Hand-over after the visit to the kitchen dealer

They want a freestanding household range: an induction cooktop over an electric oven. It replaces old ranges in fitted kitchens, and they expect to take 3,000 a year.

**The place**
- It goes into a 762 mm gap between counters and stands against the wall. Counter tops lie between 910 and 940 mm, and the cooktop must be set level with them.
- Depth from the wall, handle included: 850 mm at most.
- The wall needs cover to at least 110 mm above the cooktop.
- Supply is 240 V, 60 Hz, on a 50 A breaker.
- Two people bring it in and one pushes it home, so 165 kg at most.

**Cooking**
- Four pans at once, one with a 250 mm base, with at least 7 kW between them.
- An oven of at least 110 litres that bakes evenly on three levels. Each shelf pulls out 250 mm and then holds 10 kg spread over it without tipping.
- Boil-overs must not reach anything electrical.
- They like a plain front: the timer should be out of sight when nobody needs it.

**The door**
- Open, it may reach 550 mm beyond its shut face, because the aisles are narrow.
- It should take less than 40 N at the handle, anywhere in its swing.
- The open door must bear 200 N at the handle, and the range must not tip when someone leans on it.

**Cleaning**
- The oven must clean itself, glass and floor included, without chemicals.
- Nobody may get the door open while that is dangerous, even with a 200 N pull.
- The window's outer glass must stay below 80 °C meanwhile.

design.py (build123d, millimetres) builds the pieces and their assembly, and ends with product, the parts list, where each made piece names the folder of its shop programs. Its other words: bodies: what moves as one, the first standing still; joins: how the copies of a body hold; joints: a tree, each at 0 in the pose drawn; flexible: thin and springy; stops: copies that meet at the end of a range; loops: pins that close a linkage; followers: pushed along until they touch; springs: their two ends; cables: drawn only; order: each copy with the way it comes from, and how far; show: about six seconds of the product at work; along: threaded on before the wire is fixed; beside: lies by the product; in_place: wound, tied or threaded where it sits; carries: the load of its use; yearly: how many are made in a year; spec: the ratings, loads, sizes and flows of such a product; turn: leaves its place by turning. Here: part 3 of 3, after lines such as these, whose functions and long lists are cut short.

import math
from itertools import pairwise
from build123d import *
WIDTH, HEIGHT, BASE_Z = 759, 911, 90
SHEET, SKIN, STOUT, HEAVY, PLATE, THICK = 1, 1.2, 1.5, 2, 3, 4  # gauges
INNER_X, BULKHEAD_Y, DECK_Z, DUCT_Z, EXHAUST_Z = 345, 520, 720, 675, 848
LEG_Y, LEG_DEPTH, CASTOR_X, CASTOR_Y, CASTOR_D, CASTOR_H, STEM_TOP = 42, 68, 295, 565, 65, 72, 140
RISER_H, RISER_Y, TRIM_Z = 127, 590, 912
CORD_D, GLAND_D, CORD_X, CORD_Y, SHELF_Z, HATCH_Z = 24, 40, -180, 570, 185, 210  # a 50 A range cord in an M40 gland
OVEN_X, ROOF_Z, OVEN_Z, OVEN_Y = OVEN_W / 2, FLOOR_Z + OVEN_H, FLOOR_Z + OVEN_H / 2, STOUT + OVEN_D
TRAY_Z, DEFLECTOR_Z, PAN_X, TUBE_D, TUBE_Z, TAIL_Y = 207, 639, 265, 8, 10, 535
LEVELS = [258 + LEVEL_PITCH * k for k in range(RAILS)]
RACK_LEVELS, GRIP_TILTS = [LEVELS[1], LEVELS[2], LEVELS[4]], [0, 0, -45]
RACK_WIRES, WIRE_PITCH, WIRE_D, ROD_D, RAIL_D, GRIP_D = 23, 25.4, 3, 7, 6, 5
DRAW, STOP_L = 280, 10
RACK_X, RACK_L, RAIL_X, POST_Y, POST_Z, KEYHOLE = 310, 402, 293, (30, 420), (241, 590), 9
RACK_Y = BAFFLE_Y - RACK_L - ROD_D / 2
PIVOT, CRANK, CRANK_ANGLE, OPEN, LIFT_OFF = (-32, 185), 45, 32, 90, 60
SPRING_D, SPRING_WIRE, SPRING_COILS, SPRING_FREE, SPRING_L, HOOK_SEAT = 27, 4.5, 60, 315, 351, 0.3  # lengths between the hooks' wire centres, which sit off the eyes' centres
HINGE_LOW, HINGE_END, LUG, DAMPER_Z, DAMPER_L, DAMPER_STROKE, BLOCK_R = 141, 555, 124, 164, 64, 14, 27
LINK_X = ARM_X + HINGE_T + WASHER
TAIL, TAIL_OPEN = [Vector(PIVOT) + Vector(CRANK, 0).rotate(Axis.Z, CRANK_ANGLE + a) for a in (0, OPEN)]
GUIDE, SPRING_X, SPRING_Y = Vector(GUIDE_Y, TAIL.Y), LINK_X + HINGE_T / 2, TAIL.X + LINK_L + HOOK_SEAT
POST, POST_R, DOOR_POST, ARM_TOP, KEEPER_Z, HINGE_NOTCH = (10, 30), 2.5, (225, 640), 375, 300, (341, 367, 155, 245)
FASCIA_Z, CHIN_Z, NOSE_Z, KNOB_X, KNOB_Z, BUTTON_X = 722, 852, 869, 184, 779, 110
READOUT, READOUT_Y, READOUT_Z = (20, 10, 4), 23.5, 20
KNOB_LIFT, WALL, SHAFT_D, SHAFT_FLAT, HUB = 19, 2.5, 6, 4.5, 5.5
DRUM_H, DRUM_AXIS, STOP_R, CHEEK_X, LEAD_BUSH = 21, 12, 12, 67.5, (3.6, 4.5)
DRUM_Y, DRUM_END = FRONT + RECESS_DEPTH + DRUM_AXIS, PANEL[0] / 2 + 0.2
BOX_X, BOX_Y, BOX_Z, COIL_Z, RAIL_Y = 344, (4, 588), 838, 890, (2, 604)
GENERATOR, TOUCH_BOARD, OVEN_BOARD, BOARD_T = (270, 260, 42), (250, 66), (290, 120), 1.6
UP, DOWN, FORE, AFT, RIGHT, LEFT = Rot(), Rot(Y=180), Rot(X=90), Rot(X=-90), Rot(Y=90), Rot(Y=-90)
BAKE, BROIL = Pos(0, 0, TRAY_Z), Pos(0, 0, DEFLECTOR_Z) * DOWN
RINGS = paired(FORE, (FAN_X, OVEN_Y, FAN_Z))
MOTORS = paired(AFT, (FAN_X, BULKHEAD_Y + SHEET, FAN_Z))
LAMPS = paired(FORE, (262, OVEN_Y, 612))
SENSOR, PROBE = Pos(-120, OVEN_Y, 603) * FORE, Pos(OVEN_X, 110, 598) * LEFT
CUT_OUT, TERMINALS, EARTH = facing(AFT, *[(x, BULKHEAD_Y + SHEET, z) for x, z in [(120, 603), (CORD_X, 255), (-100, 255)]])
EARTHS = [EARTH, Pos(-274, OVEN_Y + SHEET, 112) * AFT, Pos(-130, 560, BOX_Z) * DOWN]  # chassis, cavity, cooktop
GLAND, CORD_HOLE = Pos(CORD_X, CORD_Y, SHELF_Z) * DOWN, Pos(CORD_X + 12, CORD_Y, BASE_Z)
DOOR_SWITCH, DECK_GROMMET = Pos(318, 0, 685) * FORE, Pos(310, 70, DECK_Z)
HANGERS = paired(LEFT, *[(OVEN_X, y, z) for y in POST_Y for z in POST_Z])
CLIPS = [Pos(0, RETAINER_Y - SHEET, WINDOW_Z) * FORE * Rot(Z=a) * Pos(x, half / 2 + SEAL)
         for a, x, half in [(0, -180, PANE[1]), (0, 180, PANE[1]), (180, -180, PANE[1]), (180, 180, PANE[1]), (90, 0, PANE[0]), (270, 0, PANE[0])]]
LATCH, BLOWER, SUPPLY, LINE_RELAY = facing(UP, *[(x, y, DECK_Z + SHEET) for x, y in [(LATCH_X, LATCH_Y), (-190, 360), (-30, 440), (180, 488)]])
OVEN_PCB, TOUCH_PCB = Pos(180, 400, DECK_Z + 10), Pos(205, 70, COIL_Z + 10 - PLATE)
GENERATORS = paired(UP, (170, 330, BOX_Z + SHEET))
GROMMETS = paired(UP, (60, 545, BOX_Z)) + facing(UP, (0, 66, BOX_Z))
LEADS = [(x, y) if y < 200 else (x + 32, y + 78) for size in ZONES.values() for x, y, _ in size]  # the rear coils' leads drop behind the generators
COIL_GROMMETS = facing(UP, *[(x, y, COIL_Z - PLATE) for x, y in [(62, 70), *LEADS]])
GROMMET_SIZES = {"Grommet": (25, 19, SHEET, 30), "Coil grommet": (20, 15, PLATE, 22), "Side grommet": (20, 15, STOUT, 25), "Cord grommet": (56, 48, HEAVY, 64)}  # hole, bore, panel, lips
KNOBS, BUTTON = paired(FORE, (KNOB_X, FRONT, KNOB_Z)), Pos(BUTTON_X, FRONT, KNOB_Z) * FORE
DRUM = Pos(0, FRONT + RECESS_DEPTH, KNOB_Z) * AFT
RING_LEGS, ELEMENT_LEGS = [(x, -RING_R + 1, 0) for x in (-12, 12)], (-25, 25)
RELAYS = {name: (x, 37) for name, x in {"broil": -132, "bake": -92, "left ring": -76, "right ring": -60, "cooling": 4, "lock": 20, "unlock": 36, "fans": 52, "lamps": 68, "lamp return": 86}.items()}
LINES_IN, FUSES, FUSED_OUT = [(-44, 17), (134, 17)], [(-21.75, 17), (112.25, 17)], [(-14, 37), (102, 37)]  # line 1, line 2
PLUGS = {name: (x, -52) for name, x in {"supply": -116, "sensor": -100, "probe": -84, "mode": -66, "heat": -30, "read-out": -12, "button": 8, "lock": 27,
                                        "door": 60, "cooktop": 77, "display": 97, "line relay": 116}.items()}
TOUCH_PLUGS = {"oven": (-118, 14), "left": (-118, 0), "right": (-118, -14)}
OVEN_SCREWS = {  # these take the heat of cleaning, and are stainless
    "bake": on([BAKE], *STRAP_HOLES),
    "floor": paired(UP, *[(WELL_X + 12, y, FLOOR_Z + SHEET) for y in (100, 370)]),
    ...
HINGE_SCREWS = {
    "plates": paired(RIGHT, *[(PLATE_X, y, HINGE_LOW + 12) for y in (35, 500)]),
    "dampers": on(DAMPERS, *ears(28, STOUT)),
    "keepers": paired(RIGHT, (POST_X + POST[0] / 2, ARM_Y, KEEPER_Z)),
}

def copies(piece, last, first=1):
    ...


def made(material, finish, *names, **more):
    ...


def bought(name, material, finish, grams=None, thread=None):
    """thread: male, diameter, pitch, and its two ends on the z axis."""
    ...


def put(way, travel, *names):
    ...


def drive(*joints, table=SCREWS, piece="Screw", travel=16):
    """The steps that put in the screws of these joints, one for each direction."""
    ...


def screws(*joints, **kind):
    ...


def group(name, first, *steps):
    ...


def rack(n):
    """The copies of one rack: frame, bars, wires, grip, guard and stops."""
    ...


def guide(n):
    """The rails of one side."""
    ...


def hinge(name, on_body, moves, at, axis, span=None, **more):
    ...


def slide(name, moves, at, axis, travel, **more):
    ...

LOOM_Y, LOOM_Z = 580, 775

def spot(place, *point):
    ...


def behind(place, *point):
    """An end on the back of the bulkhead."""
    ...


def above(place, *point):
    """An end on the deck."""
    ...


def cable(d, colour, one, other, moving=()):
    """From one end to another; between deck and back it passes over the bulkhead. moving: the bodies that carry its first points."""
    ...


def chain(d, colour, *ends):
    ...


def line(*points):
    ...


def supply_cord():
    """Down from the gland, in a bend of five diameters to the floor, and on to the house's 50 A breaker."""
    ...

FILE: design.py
def harness():
    l1, l2, earth = behind(TERMINALS, -22, 0, 22), behind(TERMINALS, 22, 0, 22), behind(EARTH, 0, 0, 7)
    cord = [spot(GLAND, 0, 0, -14), spot(GLAND, 0, 0, -35)]
    line_in, fused = [[above(OVEN_PCB, *at, 6) for at in places] for places in (LINES_IN, FUSED_OUT)]
    relay = {name: above(OVEN_PCB, *at, 6) for name, at in RELAYS.items()}
    plug = {name: above(OVEN_PCB, *at, 6) for name, at in PLUGS.items()}
    # Two poles each, with a way in and a way out
    cut_out, breaker = [[[end(at, x, y, z) for y in (8, -8)] for x in (-14, 14)] for end, at, z in ((behind, CUT_OUT, 24), (above, LINE_RELAY, 30))]
    # Each load has an end on line 1 and an end on line 2
    bake, broil = [[behind(at, x, TAIL_Y, TUBE_Z) for x in ELEMENT_LEGS] for at in (BAKE, BROIL)]
    rings = [[behind(at, x, y, OVEN_Y - TAIL_Y) for x, y, _ in RING_LEGS] for at in RINGS]
    fans, lamps = [[behind(at, x, 45, 41) for x in (-8, 8)] for at in MOTORS], [[behind(at, x, 0, -60) for x in (-6, 6)] for at in LAMPS]
    cooling, lock, supply = [above(BLOWER, 57, y, 4) for y in (38, 44)], [above(LATCH, x, 15, 30) for x in (-8, 0, 8)], [above(SUPPLY, x, 20, 28) for x in (-20, -10)]
    mains = [
        supply_cord(), cable(7, "black", cord, l1), cable(7, "red", cord, l2), cable(5, "green", cord, earth),
        # Both lines pass the cut-out; the board switches line 1 to the elements, and the line relay line 2
        cable(5, "black", l1, cut_out[0][0]), cable(5, "black", cut_out[0][1], line_in[0]), cable(5, "red", l2, cut_out[1][0]), cable(5, "red", cut_out[1][1], line_in[1]),
        *chain(5, "red", cut_out[1][1], breaker[1][0], breaker[0][0]), *chain(4, "red", breaker[1][1], bake[1], rings[0][1]), *chain(4, "red", breaker[0][1], rings[1][1], broil[1]),
        *[cable(4, "blue", relay[name], load[0]) for name, load in [("bake", bake), ("broil", broil), ("right ring", rings[0]), ("left ring", rings[1])]],
        # The small loads lie behind a fuse in each line
        *chain(2, "blue", relay["fans"], fans[0][0], fans[1][0]), *chain(2, "blue", relay["lamps"], lamps[0][0], lamps[1][0]), *chain(2, "red", relay["lamp return"], lamps[0][1], lamps[1][1]),
        cable(2, "blue", relay["cooling"], cooling[0]), cable(2, "blue", relay["lock"], lock[0]), cable(2, "blue", relay["unlock"], lock[2]), cable(2, "black", fused[0], supply[0]),
        *chain(2, "red", fused[1], supply[1], cooling[1], lock[1]), *chain(2, "red", fused[1], fans[0][1], fans[1][1])]
    # Earth runs on to the cavity, the elements' sheaths and the cooktop
    cavity, cooktop = [spot(EARTHS[1], 0, y, z) for y, z in [(0, 7), (5, 25), (5, 95), (-180, 95)]], [spot(EARTHS[2], 0, 0, z) for z in (7, 40)]
    sheaths = [behind(at, ELEMENT_LEGS[0] - 5, TAIL_Y - 9, TUBE_Z) for at in (BAKE, BROIL)] + [behind(at, RING_LEGS[0][0] - 4, RING_LEGS[0][1], OVEN_Y - TAIL_Y + 9) for at in RINGS]
    mains += chain(4, "green", cooktop, earth, cavity, sheaths[0], sheaths[2], sheaths[3], sheaths[1])
    for grommet in GROMMETS[:2]:  # both lines and earth to each generator
        for x, colour, terminal in [(-5, "black", l1), (0, "green", cooktop), (5, "red", l2)]:
            mains.append(cable(4, colour, terminal, [spot(grommet, x, y, z) for y, z in [(-85, 25), (-20, 25), (0, 0), (20, -50)]]))
    touch = {name: [spot(TOUCH_PCB, x - 3, y, 4), *[spot(COIL_GROMMETS[0], 0, y / 3, z) for z in (14, -22)]] for name, (x, y) in TOUCH_PLUGS.items()}
    # These leads are threaded with bare crimps, and get their plug housings afterwards
    display = [spot(DRUM, x, -STOP_R, z) for x, z in [(-45, DRUM_H), (-45, DRUM_AXIS), (-80, DRUM_AXIS)]] + line((-110, DRUM_Y + 10, KNOB_Z), (-90, 10, KNOB_Z - 10), (-40, 90, LOOM_Z))
    readout = [[spot(KNOBS[0], x + k, y, KNOB_LIFT + z + k) for x, y, z in [(0, READOUT_Y, READOUT_Z), (7, 9, 25), (7, 0, 28), (0, 0, 28), (0, 0, -90), (-20, 0, -130)]] for k in (-0.7, 0, 0.7)]
    braid = {"finish": "white glass-fibre braid"}  # over mica and nickel cores, for 550 C
    signals = [  # cables of two to four cores
        cable(4, "grey", above(SUPPLY, 20, -20, 28), plug["supply"]),
        cable(3, "white", behind(SENSOR, 0, 0, -45), plug["sensor"]) | braid,
        cable(3, "white", [spot(PROBE, 0, 0, -22), spot(PROBE, 0, 0, -43), Vector(360, 130, LOOM_Z)], plug["probe"]) | braid,
        *[cable(3, "grey", [spot(at, 0, y, z) for z in (-18, -80)], plug[name]) for name, at, y in [("heat", KNOBS[0], 8), ("mode", KNOBS[1], 0), ("button", BUTTON, 0)]],
        cable(3, "grey", above(LATCH, 0, -10, 30), plug["lock"]), cable(3, "grey", above(LINE_RELAY, 0, 0, 30), plug["line relay"]),
        cable(3, "white", [spot(DOOR_SWITCH, 0, 0, -23), spot(DECK_GROMMET, 0, 0, -30), *above(DECK_GROMMET, 0, 0, 0)], plug["door"]),
        cable(3.2, "grey", display, plug["display"], 4 * ["panel"]), *[cable(0.7, colour, wire, plug["read-out"], 7 * ["knob 1"]) for colour, wire in zip(("red", "white", "black"), readout)],
        cable(3, "grey", touch["oven"] + [spot(GROMMETS[2], 0, 0, z) for z in (0, -40)], plug["cooktop"]),
        *[cable(3, "grey", touch[name], [spot(at, x, y, 20) for y in (-GENERATOR[1] / 2, -170)]) for name, at, x in [("right", GENERATORS[0], -100), ("left", GENERATORS[1], 120)]]]
    coils, middle = [], GENERATORS[0].position.Y
    for u, v in LEADS:  # each coil's two leads and its thermistor's pair, with slack, to a generator's front or back
        face = middle + math.copysign(GENERATOR[1] / 2, v - middle)
        for d, colour, x, y, z in [(4, "orange", u - 4, v, 855), (4, "orange", u + 4, v, 855), (2, "white", u, v + 5, 847)]:
            coils.append(cable(d, colour, line((x, y, COIL_Z + 5)), line((x + 60, face, z), (x + 60, y, z), (x, y, z))))
    return mains + signals + coils


SIDES = [(1, 1, RIGHT, LEFT), (2, -1, LEFT, RIGHT)]  # copy number, sign of x, outward, inward
CONTROLS = [(1, "Heat knob", "Heat control"), (2, "Knob", "Selector")]
WRAPS = [f"{layer} {side} blanket" for layer in ("Inner", "Outer") for side in ("left", "right")]
HINGE, OVEN = {"table": HINGE_SCREWS, "piece": "Hinge screw"}, {"table": OVEN_SCREWS, "piece": "Oven screw"}
FAN_MOTOR, SELECTOR = "oven fan motor 240 V 30 W, shaded pole, class H, long shaft with flat", "rotary selector switch 5 V, 12 detents, resistor ladder, M10 bush, 6 mm D shaft"
LATCH_MOTOR, BLOWER_UNIT = "reversible oven lock gear motor 240 V 4 W, 5 rpm, two windings, with capacitor and cam switches", "mains axial fan 120 x 120 x 25, 240 V 16 W, 115 m3/h"
LAMP, CASTOR, PUSH = "oven lamp 25 W, 240 V, E14, with holder and glass cover", "rigid appliance castor 65 x 25 on an M12 x 68 stem, 90 kg", "panel push button 8 mm, momentary, 5 V"
DAMPER, DOOR_SENSOR = f"hydraulic oven hinge damper, stroke {DAMPER_STROKE}, 300 N at 10 mm/s, 5 N return spring, 150 C", "oven door plunger switch 5 V, M10 bush, travel 5, 200 C"
HEAT_CONTROL = "rotary potentiometer 10k, 300 degrees with 60 detents, M10 bush, hollow 6 mm D shaft"

product = {
    "name": "30-inch induction range with riser",
    "yearly": 3000,
    "pieces": {
        **made("stainless steel 304", "brushed stainless steel", "Right side", "Left side", "Skirt", "Leg cover", "Rear trim", "Riser", "Door skin", "Handle bar", "Badge",
               "Bullnose", "Fascia", "Right end", "Left end", "Cooktop rail", "Impeller"),
        **made("galvanised steel DX51D", "zinc steel", "Base", "Inner side", "Bulkhead", "Deck", "Back panel", "Terminal cover", "Anti-tip bracket", "Cooktop box", "Cradle", "Handle bracket", "Latch bracket", "Foot plate",
               "Exhaust baffle", "Cord bracket", "Door shield", "Pane clip"),
        **made("stainless steel 430", "stainless steel", "Duct floor", "Flue"),
        **made("mild steel S235", "zinc steel", "Door post"),
        **made("steel DC01", "#1c2a5a enamel", "Cavity wrap", "Cavity roof", "Cavity back", "Baffle", "Broil deflector", "Bake tray", "Oven floor", "Door liner", "Strike plate"),
        **made("steel DC01", "#4a4a48 enamel", "Front frame"),
        **made("steel DC01", "black enamel", "Window retainer"),
        **made("structural steel S355", "chrome", "Rack frame", "Rack bar", "Rack wire", "Rack grip", "Rack guard", "Rack stop", "Guide rail", "Guide post"),
        **made("structural steel S355", "zinc steel", "Hinge plate", "Hinge arm", "Hinge link", "Spring anchor", "Latch hook"),
        **made("cold-heading steel C10C", "zinc steel", "Pivot rivet", "Guide rivet", set=True),
        **made("spring steel", "blackened steel", "Hinge spring"),
        **made("zinc", "satin chrome", "Standoff", "Bezel", "Turning panel"),
        **made("PC", "#b01818 plastic", "Knob", "Heat knob"),
        **made("aluminium 6061-T6", "aluminium", "Bar plug"),
        **made("aluminium 5052-H32", "aluminium", "Coil plate"),
        **made("felt", "#33322f glass-fibre felt", *WRAPS, "Rear blanket", "Door blanket"),
        **made("FR4", "green", "Oven board", "Touch board"),
        **{name: {"bought": size} for name, size in {
            "Screw": "TAPPING 4.2x9.5", "Hinge screw": "TAPPING 4.8x13", "Small screw": "ISO7045 M3x6", "Handle screw": "ISO7045 M5x60", "Foot nut": "ISO4035 M12",
            "Button nut": "ISO4035 M8x0.75", "Stud": "STUD M5x12",
            "Board standoff": "STANDOFF M3x10", "Stop pin": "ISO2338 3x12"}.items()},
        "Oven screw": bought("TAPPING 4.2x9.5", "stainless steel", "stainless steel"),
        "Panel nut": bought("ISO4035 M10x0.75", "stainless steel", "stainless steel"),
        "Hook washer": bought("large washer ISO7093 M3", "steel", "zinc steel"),
        "Hinge washer": bought("shim washer DIN 988, 14 x 20 x 1", "steel", "steel"),
        "Impeller nut": bought("all-metal lock nut DIN 980 M6", "stainless steel", "stainless steel", thread=(False, 6, 1, 0, 6)),
        "Earth nut": bought("serrated flange nut DIN 6923 M5", "steel", "zinc steel", thread=(False, 5, 0.8, 0, 5)),
        "Blanket band": bought("stainless banding 10 x 0.5", "stainless steel", "stainless steel") | {"flexible": True},
        "Edge seal": bought("silicone edge profile 2.3 x 4, 250 C", "silicone", "black rubber"),
        "Edge guard": bought("clip-on silicone edge guard for a 2 mm edge", "silicone", "black rubber"),
        "Weld nut": bought("hexagon weld nut M12", "steel", "steel", thread=(False, 12, 1.75, 0, 10.8)),
        "Levelling foot": bought("levelling foot M12 x 126, base 50, 450 kg", "steel", "zinc steel", 130, (True, 12, 1.75, 14, 140)),
        "Guide nut": bought("round-base weld nut M4 x 5, flange 15", "steel", "steel", thread=(False, 4, 0.7, 0, 5)),
        "Guide screw": bought("stainless shoulder screw 6 x 2.5, M4 x 6", "stainless steel", "stainless steel", thread=(True, 4, 0.7, -6, 0)),
        "Hole plug": bought("stainless snap-in hole plug for an 11 mm hole", "stainless steel", "stainless steel") | {"flexible": True},
        "Damper body": bought(DAMPER, "steel", "zinc steel", 50),
        "Damper rod": bought(DAMPER, "steel", "steel"),
        "Door switch": bought(DOOR_SENSOR, "stainless steel", "stainless steel", 15, (True, 10, 0.75, -STOUT, 6)),
        "Door plunger": bought(DOOR_SENSOR, "stainless steel", "stainless steel"),
        "Castor bracket": bought(CASTOR, "steel", "zinc steel", thread=(True, 12, 1.75, CASTOR_H, STEM_TOP)),
        "Castor wheel": bought(CASTOR, "PA6", "black plastic"),
        "Door gasket": bought("hollow woven glass-fibre oven door gasket 12 mm, soft (30 N/m at 1 mm), with spring pins, 550 C", "glass-fibre felt", "grey felt", 180),
        "Pane seal": bought("glass-fibre sealing tape 17 x 2.4, 550 C", "glass-fibre felt", "black felt", 30),
        "Pane spacer": bought("glass-fibre spacer tape 17 x 9, 550 C", "glass-fibre felt", "black felt", 90),
        "Pane pad": bought("glass-fibre spacer tape 17 x 8.5, 550 C", "glass-fibre felt", "black felt", 16),
        "Edge tape": bought("glass-fibre edge tape 20 x 2, 550 C", "glass-fibre felt", "black felt", 30),
        "Pane tape": bought("glass-fibre edge tape 4 x 2, 550 C", "glass-fibre felt", "black felt", 6),
        "Inner pane": bought("toughened heat-reflecting oven glass 530 x 300 x 4", "glass", "clear glass"),
        "Outer pane": bought("toughened tinted oven glass 530 x 300 x 4", "glass", "#101010 smoked glass"),
        "Cooktop glass": bought("black glass-ceramic panel 753 x 586 x 4", "glass", "#0c0c0c gloss paint"),
        "Glazing tape": bought("high-temperature glazing foam tape 2 mm", "foam", "black foam"),
        "Bake element": bought("tubular bake element 240 V 3000 W", "stainless steel", "dark grey steel", 1000),
        "Broil element": bought("tubular broil element 240 V 3800 W", "stainless steel", "dark grey steel", 1000),
        "Ring element": bought("tubular ring element 240 V 1250 W", "stainless steel", "dark grey steel", 250),
        "Fan motor": bought(FAN_MOTOR, "steel", "grey steel", 700),
        "Fan shaft": bought(FAN_MOTOR, "steel", "steel", None, (True, 6, 1, -52, -43)),
        "Lamp holder": bought(LAMP, "ceramic", "white ceramic", 50),
        "Lamp glass": bought(LAMP, "glass", "clear glass", 28),
        "Oven sensor": bought("oven temperature sensor Pt1000, 550 C", "stainless steel", "stainless steel", 25),
        "Probe socket": bought("food probe socket, M10 bush, 550 C", "stainless steel", "stainless steel", 15, (True, 10, 0.75, -22, 0)),
        "Catalyst": bought("oven smoke catalyst in a 28 mm vent tube", "stainless steel", "stainless steel", 60),
        "Thermal cut-out": bought("stem-type safety thermal cut-out 520 C, two poles, hand reset, 240 V 40 A", "ceramic", "white ceramic", 90),
        "Line relay": bought("panel-mount power relay, two poles, 277 V 30 A each, coil 12 V 1.7 W", "PBT-GF30 V0", "black plastic", 86),
        "Terminal block": bought("range terminal block, 3 poles, 300 V 60 A", "bakelite", "black plastic", 90),
        "Cord gland": bought("cable gland M40, cord 19 to 28 mm", "brass", "nickel", 150, (True, GLAND_D, 1.5, -9, 0)),
        "Gland nut": bought("gland lock nut M40", "brass", "nickel", 25, (False, GLAND_D, 1.5, 0, 5)),
        "Latch motor": bought(LATCH_MOTOR, "steel", "zinc steel", 120),
        "Latch shaft": bought(LATCH_MOTOR, "steel", "steel", 14, (False, 3, 0.5, -39, -30)),
        "Cooling fan frame": bought(BLOWER_UNIT, "aluminium", "black paint", 236),
        "Cooling fan rotor": bought(BLOWER_UNIT, "steel", "dark grey paint", 144),
        "Power supply": bought("enclosed power supply 240 V to 12 V 15 W, fused", "aluminium", "aluminium", 130),
        "Selector body": bought(SELECTOR, "zinc", "zinc steel", 25, (True, 10, 0.75, -SKIN, 9)),
        "Selector shaft": bought(SELECTOR, "steel", "steel", 12),
        "Heat control body": bought(HEAT_CONTROL, "zinc", "zinc steel", 25, (True, 10, 0.75, -SKIN, 9)),
        "Heat control shaft": bought(HEAT_CONTROL, "steel", "steel", 10),
        "Read-out": bought("three-digit LED read-out 20 x 10, 5 V 0.1 W, one data wire", "PC", "#0c0c0c gloss paint", 2),
        "Light switch": bought(PUSH, "stainless steel", "stainless steel", 6, (True, 8, 0.75, -12, 0)),
        "Light button": bought(PUSH, "stainless steel", "black paint", 1),
        "Display": bought("touch display module 12 V 1 W, 131 x 73", "glass", "#0c0c0c gloss paint", 70),
        "Pivot screw": bought("shoulder screw 4 x 6, M3, 12.9, with locking patch", "steel", "blackened steel", None, (True, 3, 0.5, -7, 0)),
        "Disc spring": bought("disc springs DIN 2093 B, 8 x 4.2 x 0.3, six in series, free 3.3 mm, 95 N at 2.45 mm", "spring steel", "blackened steel"),
        "Friction washer": bought("nylon washer 4.3 x 9 x 1.2", "PA6", "white plastic"),
        "Cable bush": bought("nylon cable bush 4.5 x 3.6 x 16", "PA6", "white plastic"),
        "Knob ring": bought("spring steel compression ring for a 9 mm split knob hub", "spring steel", "blackened steel"),
        "Pivot bush": bought("polymer flange bearing, bore 4, seat 5.5", "PA6", "dark grey plastic"),
        "Small coil": bought("induction coil 152 mm 1400 W, with ferrites and sprung thermistor", "copper", "copper", 450),
        "Medium coil": bought("induction coil 203 mm 2100 W, with ferrites and sprung thermistor", "copper", "copper", 800),
        "Large coil": bought("induction coil 279 mm 2600 W, with ferrites and sprung thermistor", "copper", "copper", 1400),
        "Generator": bought("induction generator module 240 V 4200 W for two coils, with fuse, filter and fan", "PBT-GF30 V0", "black plastic", 2400),  # its own fan and heat sink lie inside
        **{name: bought(f"silicone grommet, 200 C, hole {hole}, bore {bore}, panel {panel}", "silicone", "black rubber") | {"flexible": True} for name, (hole, bore, panel, _) in GROMMET_SIZES.items()},
    },
    "bodies": {
        "body": ["Base-1"],
        "door": ["Door skin-1", "Door liner-1", "Strike plate-1", "Window retainer-1", "Door shield-1", "Outer pane-1", "Pane spacer-1", "Edge tape-1", "Pane tape-1", "Handle bar-1", "Badge-1",
                 *copies("Pivot rivet", 4, 3), *copies("Hinge washer", 4, 3), *copies("Pane seal", 3), *copies("Pane clip", len(CLIPS)),
                 *[c for piece in ("Door post", "Door blanket", "Inner pane", "Pane pad", "Hole plug", "Handle bracket", "Bar plug", "Standoff", "Hinge arm") for c in copies(piece, 2)],
                 *copies("Handle screw", 4), *screws("retainer", **OVEN), *screws("posts", "skin top", "skin bottom"), *screws("keepers", **HINGE)],
        **{f"link {n}": [f"Hinge link-{n}"] for n in (1, 2)},
        **{f"rack {n}": sum(rack(n), []) for n in (1, 2, 3)},
        "knob 1": ["Heat knob-1", "Read-out-1", "Knob ring-1", "Heat control shaft-1"],
        "knob 2": ["Knob-1", "Knob ring-2", "Selector shaft-1"],
        **{f"damper {n}": [f"Damper rod-{n}"] for n in (1, 2)},
        **{f"fan {n}": [f"Fan shaft-{n}", f"Impeller-{n}", f"Impeller nut-{n}"] for n in (1, 2)},
        **{f"wheel {n}": [f"Castor wheel-{n}"] for n in (1, 2)},
        "panel": ["Turning panel-1", "Display-1", "Stop pin-1", "Cable bush-1", *copies("Pivot screw", 2)],
        "hook": ["Latch shaft-1", "Latch hook-1", "Hook washer-1", "Small screw-1"],
        "cooling fan": ["Cooling fan rotor-1"],
        "button": ["Light button-1"],
        "plunger": ["Door plunger-1"],
    },
    "joins": [
        # Seam welds on the cavity's laps and the control panel; spot welds on the door, flue and foot plates; resistance welds on wires and nuts
        *[[f"{a}-1", f"{b}-1", "weld"] for a, b in [("Cavity wrap", "Cavity roof"), ("Cavity wrap", "Cavity back"), ("Cavity roof", "Cavity back"), ("Cavity wrap", "Front frame"), ("Cavity roof", "Front frame"),
                                                    ("Bullnose", "Fascia"), ("Right end", "Bullnose"), ("Left end", "Bullnose"), ("Right end", "Fascia"), ("Left end", "Fascia")]],
        ["Strike plate-1", "Door liner-1", "weld"], ["Flue-1", "Duct floor-1", "weld"], *[[c, "Door shield-1", "weld"] for c in copies("Pane clip", len(CLIPS))],
        *[[f"Spring anchor-{n}", f"Hinge plate-{n}", "weld"] for n in (1, 2)], *[[c, "Cavity wrap-1", "weld"] for c in copies("Guide nut", len(HANGERS))],
        *[[f"Guide post-{n}", f"Guide screw-{2 * n}", "rests"] for n in (1, 2, 3, 4)],
        *[[f"Foot plate-{n}", c, "weld"] for n in (1, 2, 3, 4) for c in ("Base-1", f"Weld nut-{n}")],
        *[[c, f"Rack frame-{n}", "weld"] for n in (1, 2, 3) for c in rack(n)[1] + rack(n)[2] + rack(n)[4] + rack(n)[5]],
        *[[f"Rack grip-{n}", rack(n)[2][RACK_WIRES // 2 + k], "weld"] for n in (1, 2, 3) for k in (-7, 7)],
        *[[c, f"Guide post-{2 * n - k}", "weld"] for n in (1, 2) for k in (0, 1) for c in guide(n)],
        *[[f"{rivet}-{n + k}", f"{plate}-{n}", "stake"] for n in (1, 2) for rivet, k, plate in
          [("Pivot rivet", 0, "Hinge plate"), ("Pivot rivet", 2, "Hinge arm"), ("Guide rivet", 0, "Hinge plate")]],
        *[[c, "Deck-1", "press"] for c in copies("Board standoff", 8)],
        *[[c, "Coil plate-1", "press"] for c in copies("Board standoff", 12, 9)],
        *[[f"{knob}-1", f"{switch} shaft-1", "press"] for _, knob, switch in CONTROLS],  # a push fit on the flat, kept tight by the ring
        *[[f"Knob ring-{n}", f"{knob}-1", "press"] for n, knob, _ in CONTROLS],  # sprung over the hub
        *[[c, f"{sheet}-1", "press"] for c, sheet in zip(copies("Stud", 5), ["Bulkhead", "Cavity back", *3 * ["Cooktop box"]])],  # studs and standoffs are self-clinching
        ["Stop pin-1", "Turning panel-1", "press"], ["Cable bush-1", "Turning panel-1", "glue"],
        *[[c, f"Outer {side} blanket-1", "tie"] for c in copies("Blanket band", 2) for side in ("left", "right")],
        *[[c, "Coil plate-1", "snap"] for c in copies("Coil grommet", 5)], ["Side grommet-1", "Inner side-1", "snap"],
        ["Edge guard-1", "Bulkhead-1", "clamp"], ["Edge seal-1", "Cooktop glass-1", "glue"],
        *[[c, "Cavity back-1", "snap"] for c in copies("Lamp holder", 2)], ["Door gasket-1", "Front frame-1", "snap"],
        *[[c, "Cooktop box-1", "snap"] for c in copies("Grommet", 3)], ["Grommet-4", "Deck-1", "snap"], ["Cord grommet-1", "Base-1", "snap"],
        *[[c, "Door skin-1", "snap"] for c in copies("Hole plug", 2)], *[[c, "Outer pane-1", "glue"] for c in ("Pane pad-1", "Pane pad-2", "Pane tape-1", "Pane seal-3")],
        *[[c, "Coil plate-1", "glue"] for c in ("Small coil-1", "Medium coil-1", "Medium coil-2", "Large coil-1")],
        *[["Glazing tape-1", c, "glue"] for c in ("Cooktop glass-1", "Cooktop rail-1", "Cooktop rail-2")],
        ["Badge-1", "Door skin-1", "glue"], ["Display-1", "Turning panel-1", "glue"], ["Read-out-1", "Heat knob-1", "glue"],
    ],

    "joints": [
        hinge("door", "body", "door", (0, *PIVOT), [1, 0, 0], [0, OPEN]),
        *[hinge(f"link {n}", "door", f"link {n}", (side * LINK_X, TAIL.X, TAIL.Y), [1, 0, 0]) for n, side, *_ in SIDES],
        *[slide(f"rack {n}", f"rack {n}", (0, RACK_Y, z), [0, -1, 0], DRAW, after={"door": OPEN}, lifts_off=True) for n, z in enumerate(RACK_LEVELS, 1)],
        *[slide(f"damper {n}", f"damper {n}", (side * SPRING_X, TAIL.X + LUG, DAMPER_Z), [0, -1, 0], DAMPER_STROKE) for n, side, *_ in SIDES],
        slide("door switch", "plunger", DOOR_SWITCH.position, [0, -1, 0], 5),
        *[hinge(f"knob {n}", "body", f"knob {n}", at.position, [0, 1, 0], span, holds_by=[f"{switch} shaft-1", f"{switch} body-1"])
          for (n, _, switch), at, span in zip(CONTROLS, KNOBS, ([0, 300], None))],
        *[hinge(f"fan {n}", "body", f"fan {n}", at.position, [0, 1, 0]) for n, at in enumerate(MOTORS, 1)],
        *[hinge(f"wheel {n}", "body", f"wheel {n}", (side * CASTOR_X, CASTOR_Y, CASTOR_D / 2), [1, 0, 0]) for n, side, *_ in SIDES],
        hinge("panel", "body", "panel", (0, DRUM_Y, KNOB_Z), [-1, 0, 0], [0, 180], holds_by=["Disc spring-1", "Pivot screw-1"]),
        hinge("lock", "body", "hook", LATCH.position, [0, 0, -1], [0, 90], holds_by=["Latch shaft-1", "Latch motor-1"]),  # cam switches stop the motor just short of the frame
        hinge("cooling fan", "body", "cooling fan", BLOWER.position, [0, 0, 1]),
        slide("light button", "button", BUTTON.position, [0, 1, 0], 1),
    ],
    "loops": [{"between": [f"link {n}", "body"], "type": "slot", "at": [side * LINK_X, GUIDE.X, GUIDE.Y], "axis": [1, 0, 0], "along": [0, 1, 0]} for n, side, *_ in SIDES],
    "followers": [{"joint": "door switch", "between": ["Door plunger-1", "Door liner-1"], "toward": 1},
                  *[{"joint": f"damper {n}", "between": [f"Damper rod-{n}", f"Hinge link-{n}"], "toward": 1} for n in (1, 2)]],
    "springs": [{"copy": f"Hinge spring-{n}", "from": [f"link {n}", [side * SPRING_X, SPRING_Y, TAIL.Y]], "to": ["body", [side * SPRING_X, SPRING_Y + SPRING_L, TAIL.Y]]}
                for n, side, *_ in SIDES],
    "stops": [
        {"joint": "door", "at": 0, "between": ["Door liner-1", "Door gasket-1"]},
        {"joint": "door", "at": OPEN, "between": ["Hinge link-1", "Guide rivet-1"]},
        *[{"joint": "panel", "at": a, "between": ["Stop pin-1", "Cradle-1"]} for a in (0, 180)],
        *[{"joint": "lock", "at": a, "between": ["Latch hook-1", "Front frame-1"]} for a in (0, 90)],
        *[{"joint": f"rack {n}", "at": 0, "between": [f"Rack frame-{n}", "Baffle-1"]} for n in (1, 2, 3)],
        *[{"joint": f"rack {n}", "at": DRAW, "between": [f"Rack stop-{2 * n}", f"Guide rail-{LEVELS.index(z) + 1}"]} for n, z in enumerate(RACK_LEVELS, 1)],
    ],
    "order": [
        {"put": ["Base-1"]}, put(UP, 30, *copies("Foot plate", 4)), put(UP, 30, *copies("Weld nut", 4), "Cord grommet-1"),
        *[step for n in (1, 2) for step in (
            group(f"leg {n}", f"Levelling foot-{n}", put(UP, 90, f"Foot nut-{3 * n - 2}"), put(UP, 150, f"Leg cover-{n}"), put(UP, 80, f"Foot nut-{3 * n - 1}"), put(UP, 70, f"Foot nut-{3 * n}")),
            group(f"castor {n}", [f"Castor bracket-{n}", f"Castor wheel-{n}"], put(UP, 70, f"Foot nut-{6 + n}")), put(DOWN, 70, f"@leg {n}"), put(DOWN, 70, f"@castor {n}"))],
        group("oven", "Cavity wrap-1", *[put(outward, 20, *copies("Guide nut", 4 * n, 4 * n - 3)) for n, _, outward, _ in SIDES],
              put(UP, 40, "Cavity roof-1"), put(AFT, 40, "Cavity back-1"), put(FORE, 40, "Front frame-1"),
              put(FORE, 20, "Stud-2"), put(AFT, 20, "Earth nut-2"),  # after the enamel is fired
              put(DOWN, 140, "Bake tray-1"), *drive("tray", **OVEN), *[put(inward, 20, *copies("Guide screw", 4 * n, 4 * n - 3)) for n, *_, inward in SIDES],
              put(LEFT, 30, "Probe socket-1"), put(RIGHT, 30, "Panel nut-1"), *[{"put": [f"{wrap}-1"], "in_place": "wound"} for wrap in WRAPS],
              {"put": copies("Blanket band", 2), "in_place": "tied"}),
        put(UP, 60, "@oven"), *drive("frame", "oven feet"), *[put(AFT, 140, c) for c in copies("Rear blanket", 3)],
        group("bulkhead", "Bulkhead-1", put(FORE, 20, "Stud-1"), put(AFT, 20, "Earth nut-1", "Terminal block-1"),
              group("gland", "Cord bracket-1", put(DOWN, 30, "Cord gland-1"), put(UP, 30, "Gland nut-1")), put(AFT, 20, "@gland"), *drive("shelf")),
        {"put": ["@bulkhead"], "path": [[0, 5, 0], [0, 0, 25], [0, 135, 0]]}, put(AFT, 150, "Thermal cut-out-1"), *drive("rear units"),
        put(RIGHT, 30, "Inner side-1"), put(LEFT, 30, "Inner side-2"), put(RIGHT, 20, "Side grommet-1"), *drive("base", "bulkhead"),
        group("duct", "Duct floor-1", put(UP, 20, "Flue-1")), put(UP, 260, "@duct"), *drive("duct"), put(AFT, 30, "Door switch-1", "Door plunger-1"), put(FORE, 20, "Panel nut-4"),
        *[put(AFT, 110, f"Fan motor-{n}", f"Fan shaft-{n}") for n in (1, 2)], *drive("motors"),
        put(FORE, 550, *copies("Ring element", 2), *copies("Impeller", 2), "Oven sensor-1"), put(FORE, 500, *copies("Impeller nut", 2)), *drive("rings", "sensor", **OVEN),
        *[put(FORE, 560, f"Lamp holder-{n}", f"Lamp glass-{n}") for n in (1, 2)], put(FORE, 500, "Baffle-1"), *drive("baffle", **OVEN),
        group("broil", "Broil deflector-1", put(DOWN, 30, "Broil element-1"), *drive("broil", **OVEN)), put(FORE, 550, "@broil"), put(DOWN, 70, "Catalyst-1"), *drive("deflector", "catalyst", **OVEN),
        {"put": ["Bake element-1"], "path": [[0, -80, 0], [0, 0, 40], [0, -480, 0]], "turn": {"at": [0, BULKHEAD_Y, TRAY_Z + TUBE_Z], "axis": [-1, 0, 0], "angle": 2.5}}, *drive("bake", travel=50, **OVEN),
        {"put": ["Oven floor-1"], "path": [[0, 0, 10], [0, -490, 0]]}, *drive("floor", **OVEN),
        *[step for n, side, outward, inward in SIDES for step in (
            group(f"guide {n}", guide(n)[0], put(outward, 20, *copies("Guide post", 2 * n, 2 * n - 1)), put(inward, 20, *guide(n)[1:])),
            {"put": [f"@guide {n}"], "path": [[0, 0, KEYHOLE], [-8 * side, 0, 0], [0, -450, 0]]})],
        *[step for n in (1, 2, 3) for step in (
            group(f"rack {n}", *rack(n)[0], put(UP, 20, *rack(n)[1]), put(UP, 20, *rack(n)[2]), put(FORE, 20, *rack(n)[3]), put(UP, 20, *rack(n)[4]), put(DOWN, 20, *rack(n)[5])),
            put(FORE, 460, f"@rack {n}") | {"turn": {"at": [0, RACK_Y + RACK_L, RACK_LEVELS[n - 1]], "axis": [-1, 0, 0], "angle": 4}})],
        group("deck", "Deck-1", put(DOWN, 20, *copies("Board standoff", 8)), put(UP, 30, "Oven board-1", "Power supply-1", "Line relay-1", "Grommet-4"), put(UP, 16, *copies("Small screw", 9, 2)),
              put(UP, 30, "Cooling fan frame-1", "Cooling fan rotor-1"), put(UP, 50, "Latch motor-1", "Latch shaft-1"), put(DOWN, 20, "Latch bracket-1"), *drive("latch", "deck units"),
              *[put(DOWN, 16, c) for c in ("Latch hook-1", "Hook washer-1", "Small screw-1")]),
        put(UP, 240, "@deck"), *drive("deck", "deck front"), put(UP, 20, "Edge guard-1"),
        *[step for n, side, outward, inward in SIDES for step in (
            group(f"hinge {n}", f"Hinge arm-{n}", *[put(outward, 20, c) for c in (f"Hinge washer-{n + 2}", f"Hinge link-{n}", f"Pivot rivet-{n + 2}")],
                  group(f"plate {n}", f"Hinge plate-{n}", put(outward, 20, f"Spring anchor-{n}")), *[put(inward, 20, c) for c in (f"Hinge washer-{n}", f"@plate {n}")],
                  put(outward, 20, f"Pivot rivet-{n}", f"Guide rivet-{n}"), put(outward, 40, f"Hinge spring-{n}")),
            put(outward, 50, f"@hinge {n}"), put(outward, 30, f"Damper body-{n}", f"Damper rod-{n}"))], *drive("plates", "dampers", **HINGE),
        put(RIGHT, 50, "Right side-1"), put(LEFT, 50, "Left side-1"), *drive("sides"), put(FORE, 60, "Door gasket-1"),
        group("door", "Door liner-1", {"put": ["Strike plate-1"], "path": [[0, -5, 0], [0, 0, -15], [0, -45, 0]]},
              *[put(FORE, 50, c) for c in ("Pane seal-1", "Inner pane-1", "Pane spacer-1", "Inner pane-2", "Pane seal-2", "Edge tape-1", "Window retainer-1")],
              *drive("retainer", **OVEN), *[put(FORE, 50, c) for c in copies("Door blanket", 2)],
              group("shield", "Door shield-1", put(FORE, 20, *copies("Pane clip", len(CLIPS)))), put(FORE, 50, "@shield"), put(FORE, 50, *copies("Door post", 2)), *drive("posts"),
              group("pane", "Outer pane-1", put(FORE, 20, "Pane tape-1"), put(FORE, 20, "Pane seal-3"), put(AFT, 20, *copies("Pane pad", 2))), put(FORE, 30, "@pane"),
              group("skin", "Door skin-1", group("handle", "Handle bar-1", *[put(outward, 50, f"{piece}-{n}") for n, _, outward, _ in SIDES for piece in ("Bar plug", "Standoff")]), put(FORE, 20, "@handle", "Badge-1"),
                    put(AFT, 50, *copies("Handle bracket", 2)), put(AFT, 100, *copies("Handle screw", 4))),
              put(FORE, 50, "@skin"), *drive("skin top", "skin bottom")),
        {"put": ["@door"], "path": [[0, 0, ARM_TOP - DOOR_POST[0] + 5], [0, -100, 0]]}, *drive("keepers", travel=50, **HINGE),
        *[put(outward, 10, f"Hole plug-{n}") for n, _, outward, _ in SIDES],
        group("controls", "Bullnose-1", put(DOWN, 40, "Fascia-1"), put(RIGHT, 40, "Right end-1"), put(LEFT, 40, "Left end-1"),
              group("panel", "Cradle-1", put(FORE, 50, "Turning panel-1"), put(UP, 60, *copies("Friction washer", 2)),
                    *[put(outward, 10, f"{piece}-{n}") for n, _, outward, _ in SIDES for piece in ("Pivot bush", "Disc spring")],
                    put(RIGHT, 20, "Pivot screw-1", "Stop pin-1"), put(LEFT, 20, "Pivot screw-2", "Cable bush-1"), put(AFT, 30, "Display-1")), put(AFT, 60, "@panel"), *drive("cradle"),
              *[put(AFT, 110, f"{switch} body-1", f"{switch} shaft-1") for *_, switch in CONTROLS], put(FORE, 60, *copies("Bezel", 2)), put(FORE, 60, "Panel nut-2", "Panel nut-3"),
              group("knob 1", "Heat knob-1", put(AFT, 30, "Knob ring-1"), put(UP, 15, "Read-out-1")), group("knob 2", "Knob-1", put(AFT, 30, "Knob ring-2")), *[put(FORE, 40, f"@knob {n}") for n in (1, 2)],
              put(FORE, 30, "Light switch-1", "Light button-1"), put(AFT, 60, "Button nut-1")),
        put(FORE, 60, "@controls"), *drive("controls"),
        group("cooktop", "Cooktop box-1", put(AFT, 20, "Stud-4", "Stud-5"), put(UP, 20, "Stud-3"), put(DOWN, 20, "Earth nut-3"), put(UP, 80, *copies("Grommet", 3), *copies("Generator", 2)), *drive("generators"),
              group("coils", "Coil plate-1", put(DOWN, 20, *copies("Board standoff", 12, 9), *copies("Coil grommet", 5)), put(UP, 20, "Touch board-1", "Small coil-1", "Medium coil-1", "Medium coil-2", "Large coil-1"), put(UP, 16, *copies("Small screw", 13, 10))),
              put(UP, 80, "@coils"), group("glass", "Cooktop glass-1", put(UP, 20, "Edge seal-1"), put(DOWN, 10, "Glazing tape-1"), put(DOWN, 20, *copies("Cooktop rail", 2))), put(UP, 50, "@glass"), *drive("rails")),
        {"put": ["@cooktop"], "path": [[0, 12, 0], [0, 0, 100]]}, *drive("cooktop"),
        group("back", "Back panel-1", put(FORE, 30, "Exhaust baffle-1"), *drive("exhaust")), put(AFT, 40, "@back"), put(AFT, 20, "Terminal cover-1"), *drive("back", "cover"),
        group("riser", "Riser-1", put(DOWN, 20, "Rear trim-1"), *drive("riser")), put(UP, 50, "@riser"), *drive("trim"),
        put(FORE, 90, "Skirt-1"), *drive("skirt"), put(AFT, 110, "Anti-tip bracket-1"),
    ],
    "cables": harness(),
    "beside": ["Anti-tip bracket-1"],  # screwed to the kitchen floor by the fitter
    "show": [
        {"move": {"knob 2": 90, "panel": 180}, "seconds": 1}, {"move": {"knob 1": 150}, "seconds": 0.7}, {"light": True, "seconds": 0.3},
        {"move": {"door": OPEN}, "seconds": 1.3}, {"move": {"rack 2": 280}, "seconds": 0.9}, {"move": {"rack 2": 0}, "seconds": 0.7}, {"move": {"door": 0}, "seconds": 1},
        {"move": {"fan 1": -720, "fan 2": -720, "cooling fan": 720, "lock": 90}, "seconds": 0.8, "steady": True},
    ],
    "carries": [{"on": ["Rack frame-2"], "newtons": 110}, {"on": ["Cooktop glass-1"], "newtons": 400}],
    "spec": {"size": [759, 749, HEIGHT + RISER_H], "grams": 148000, "volts": 240, "watts": 12000,  # the boards share the power, to stay within 50 A
             "hot": {c: 750 for c in ("Bake element-1", "Broil element-1", *copies("Ring element", 2))},
             "loads": [{"joint": "door", "newtons": 220}]},
}
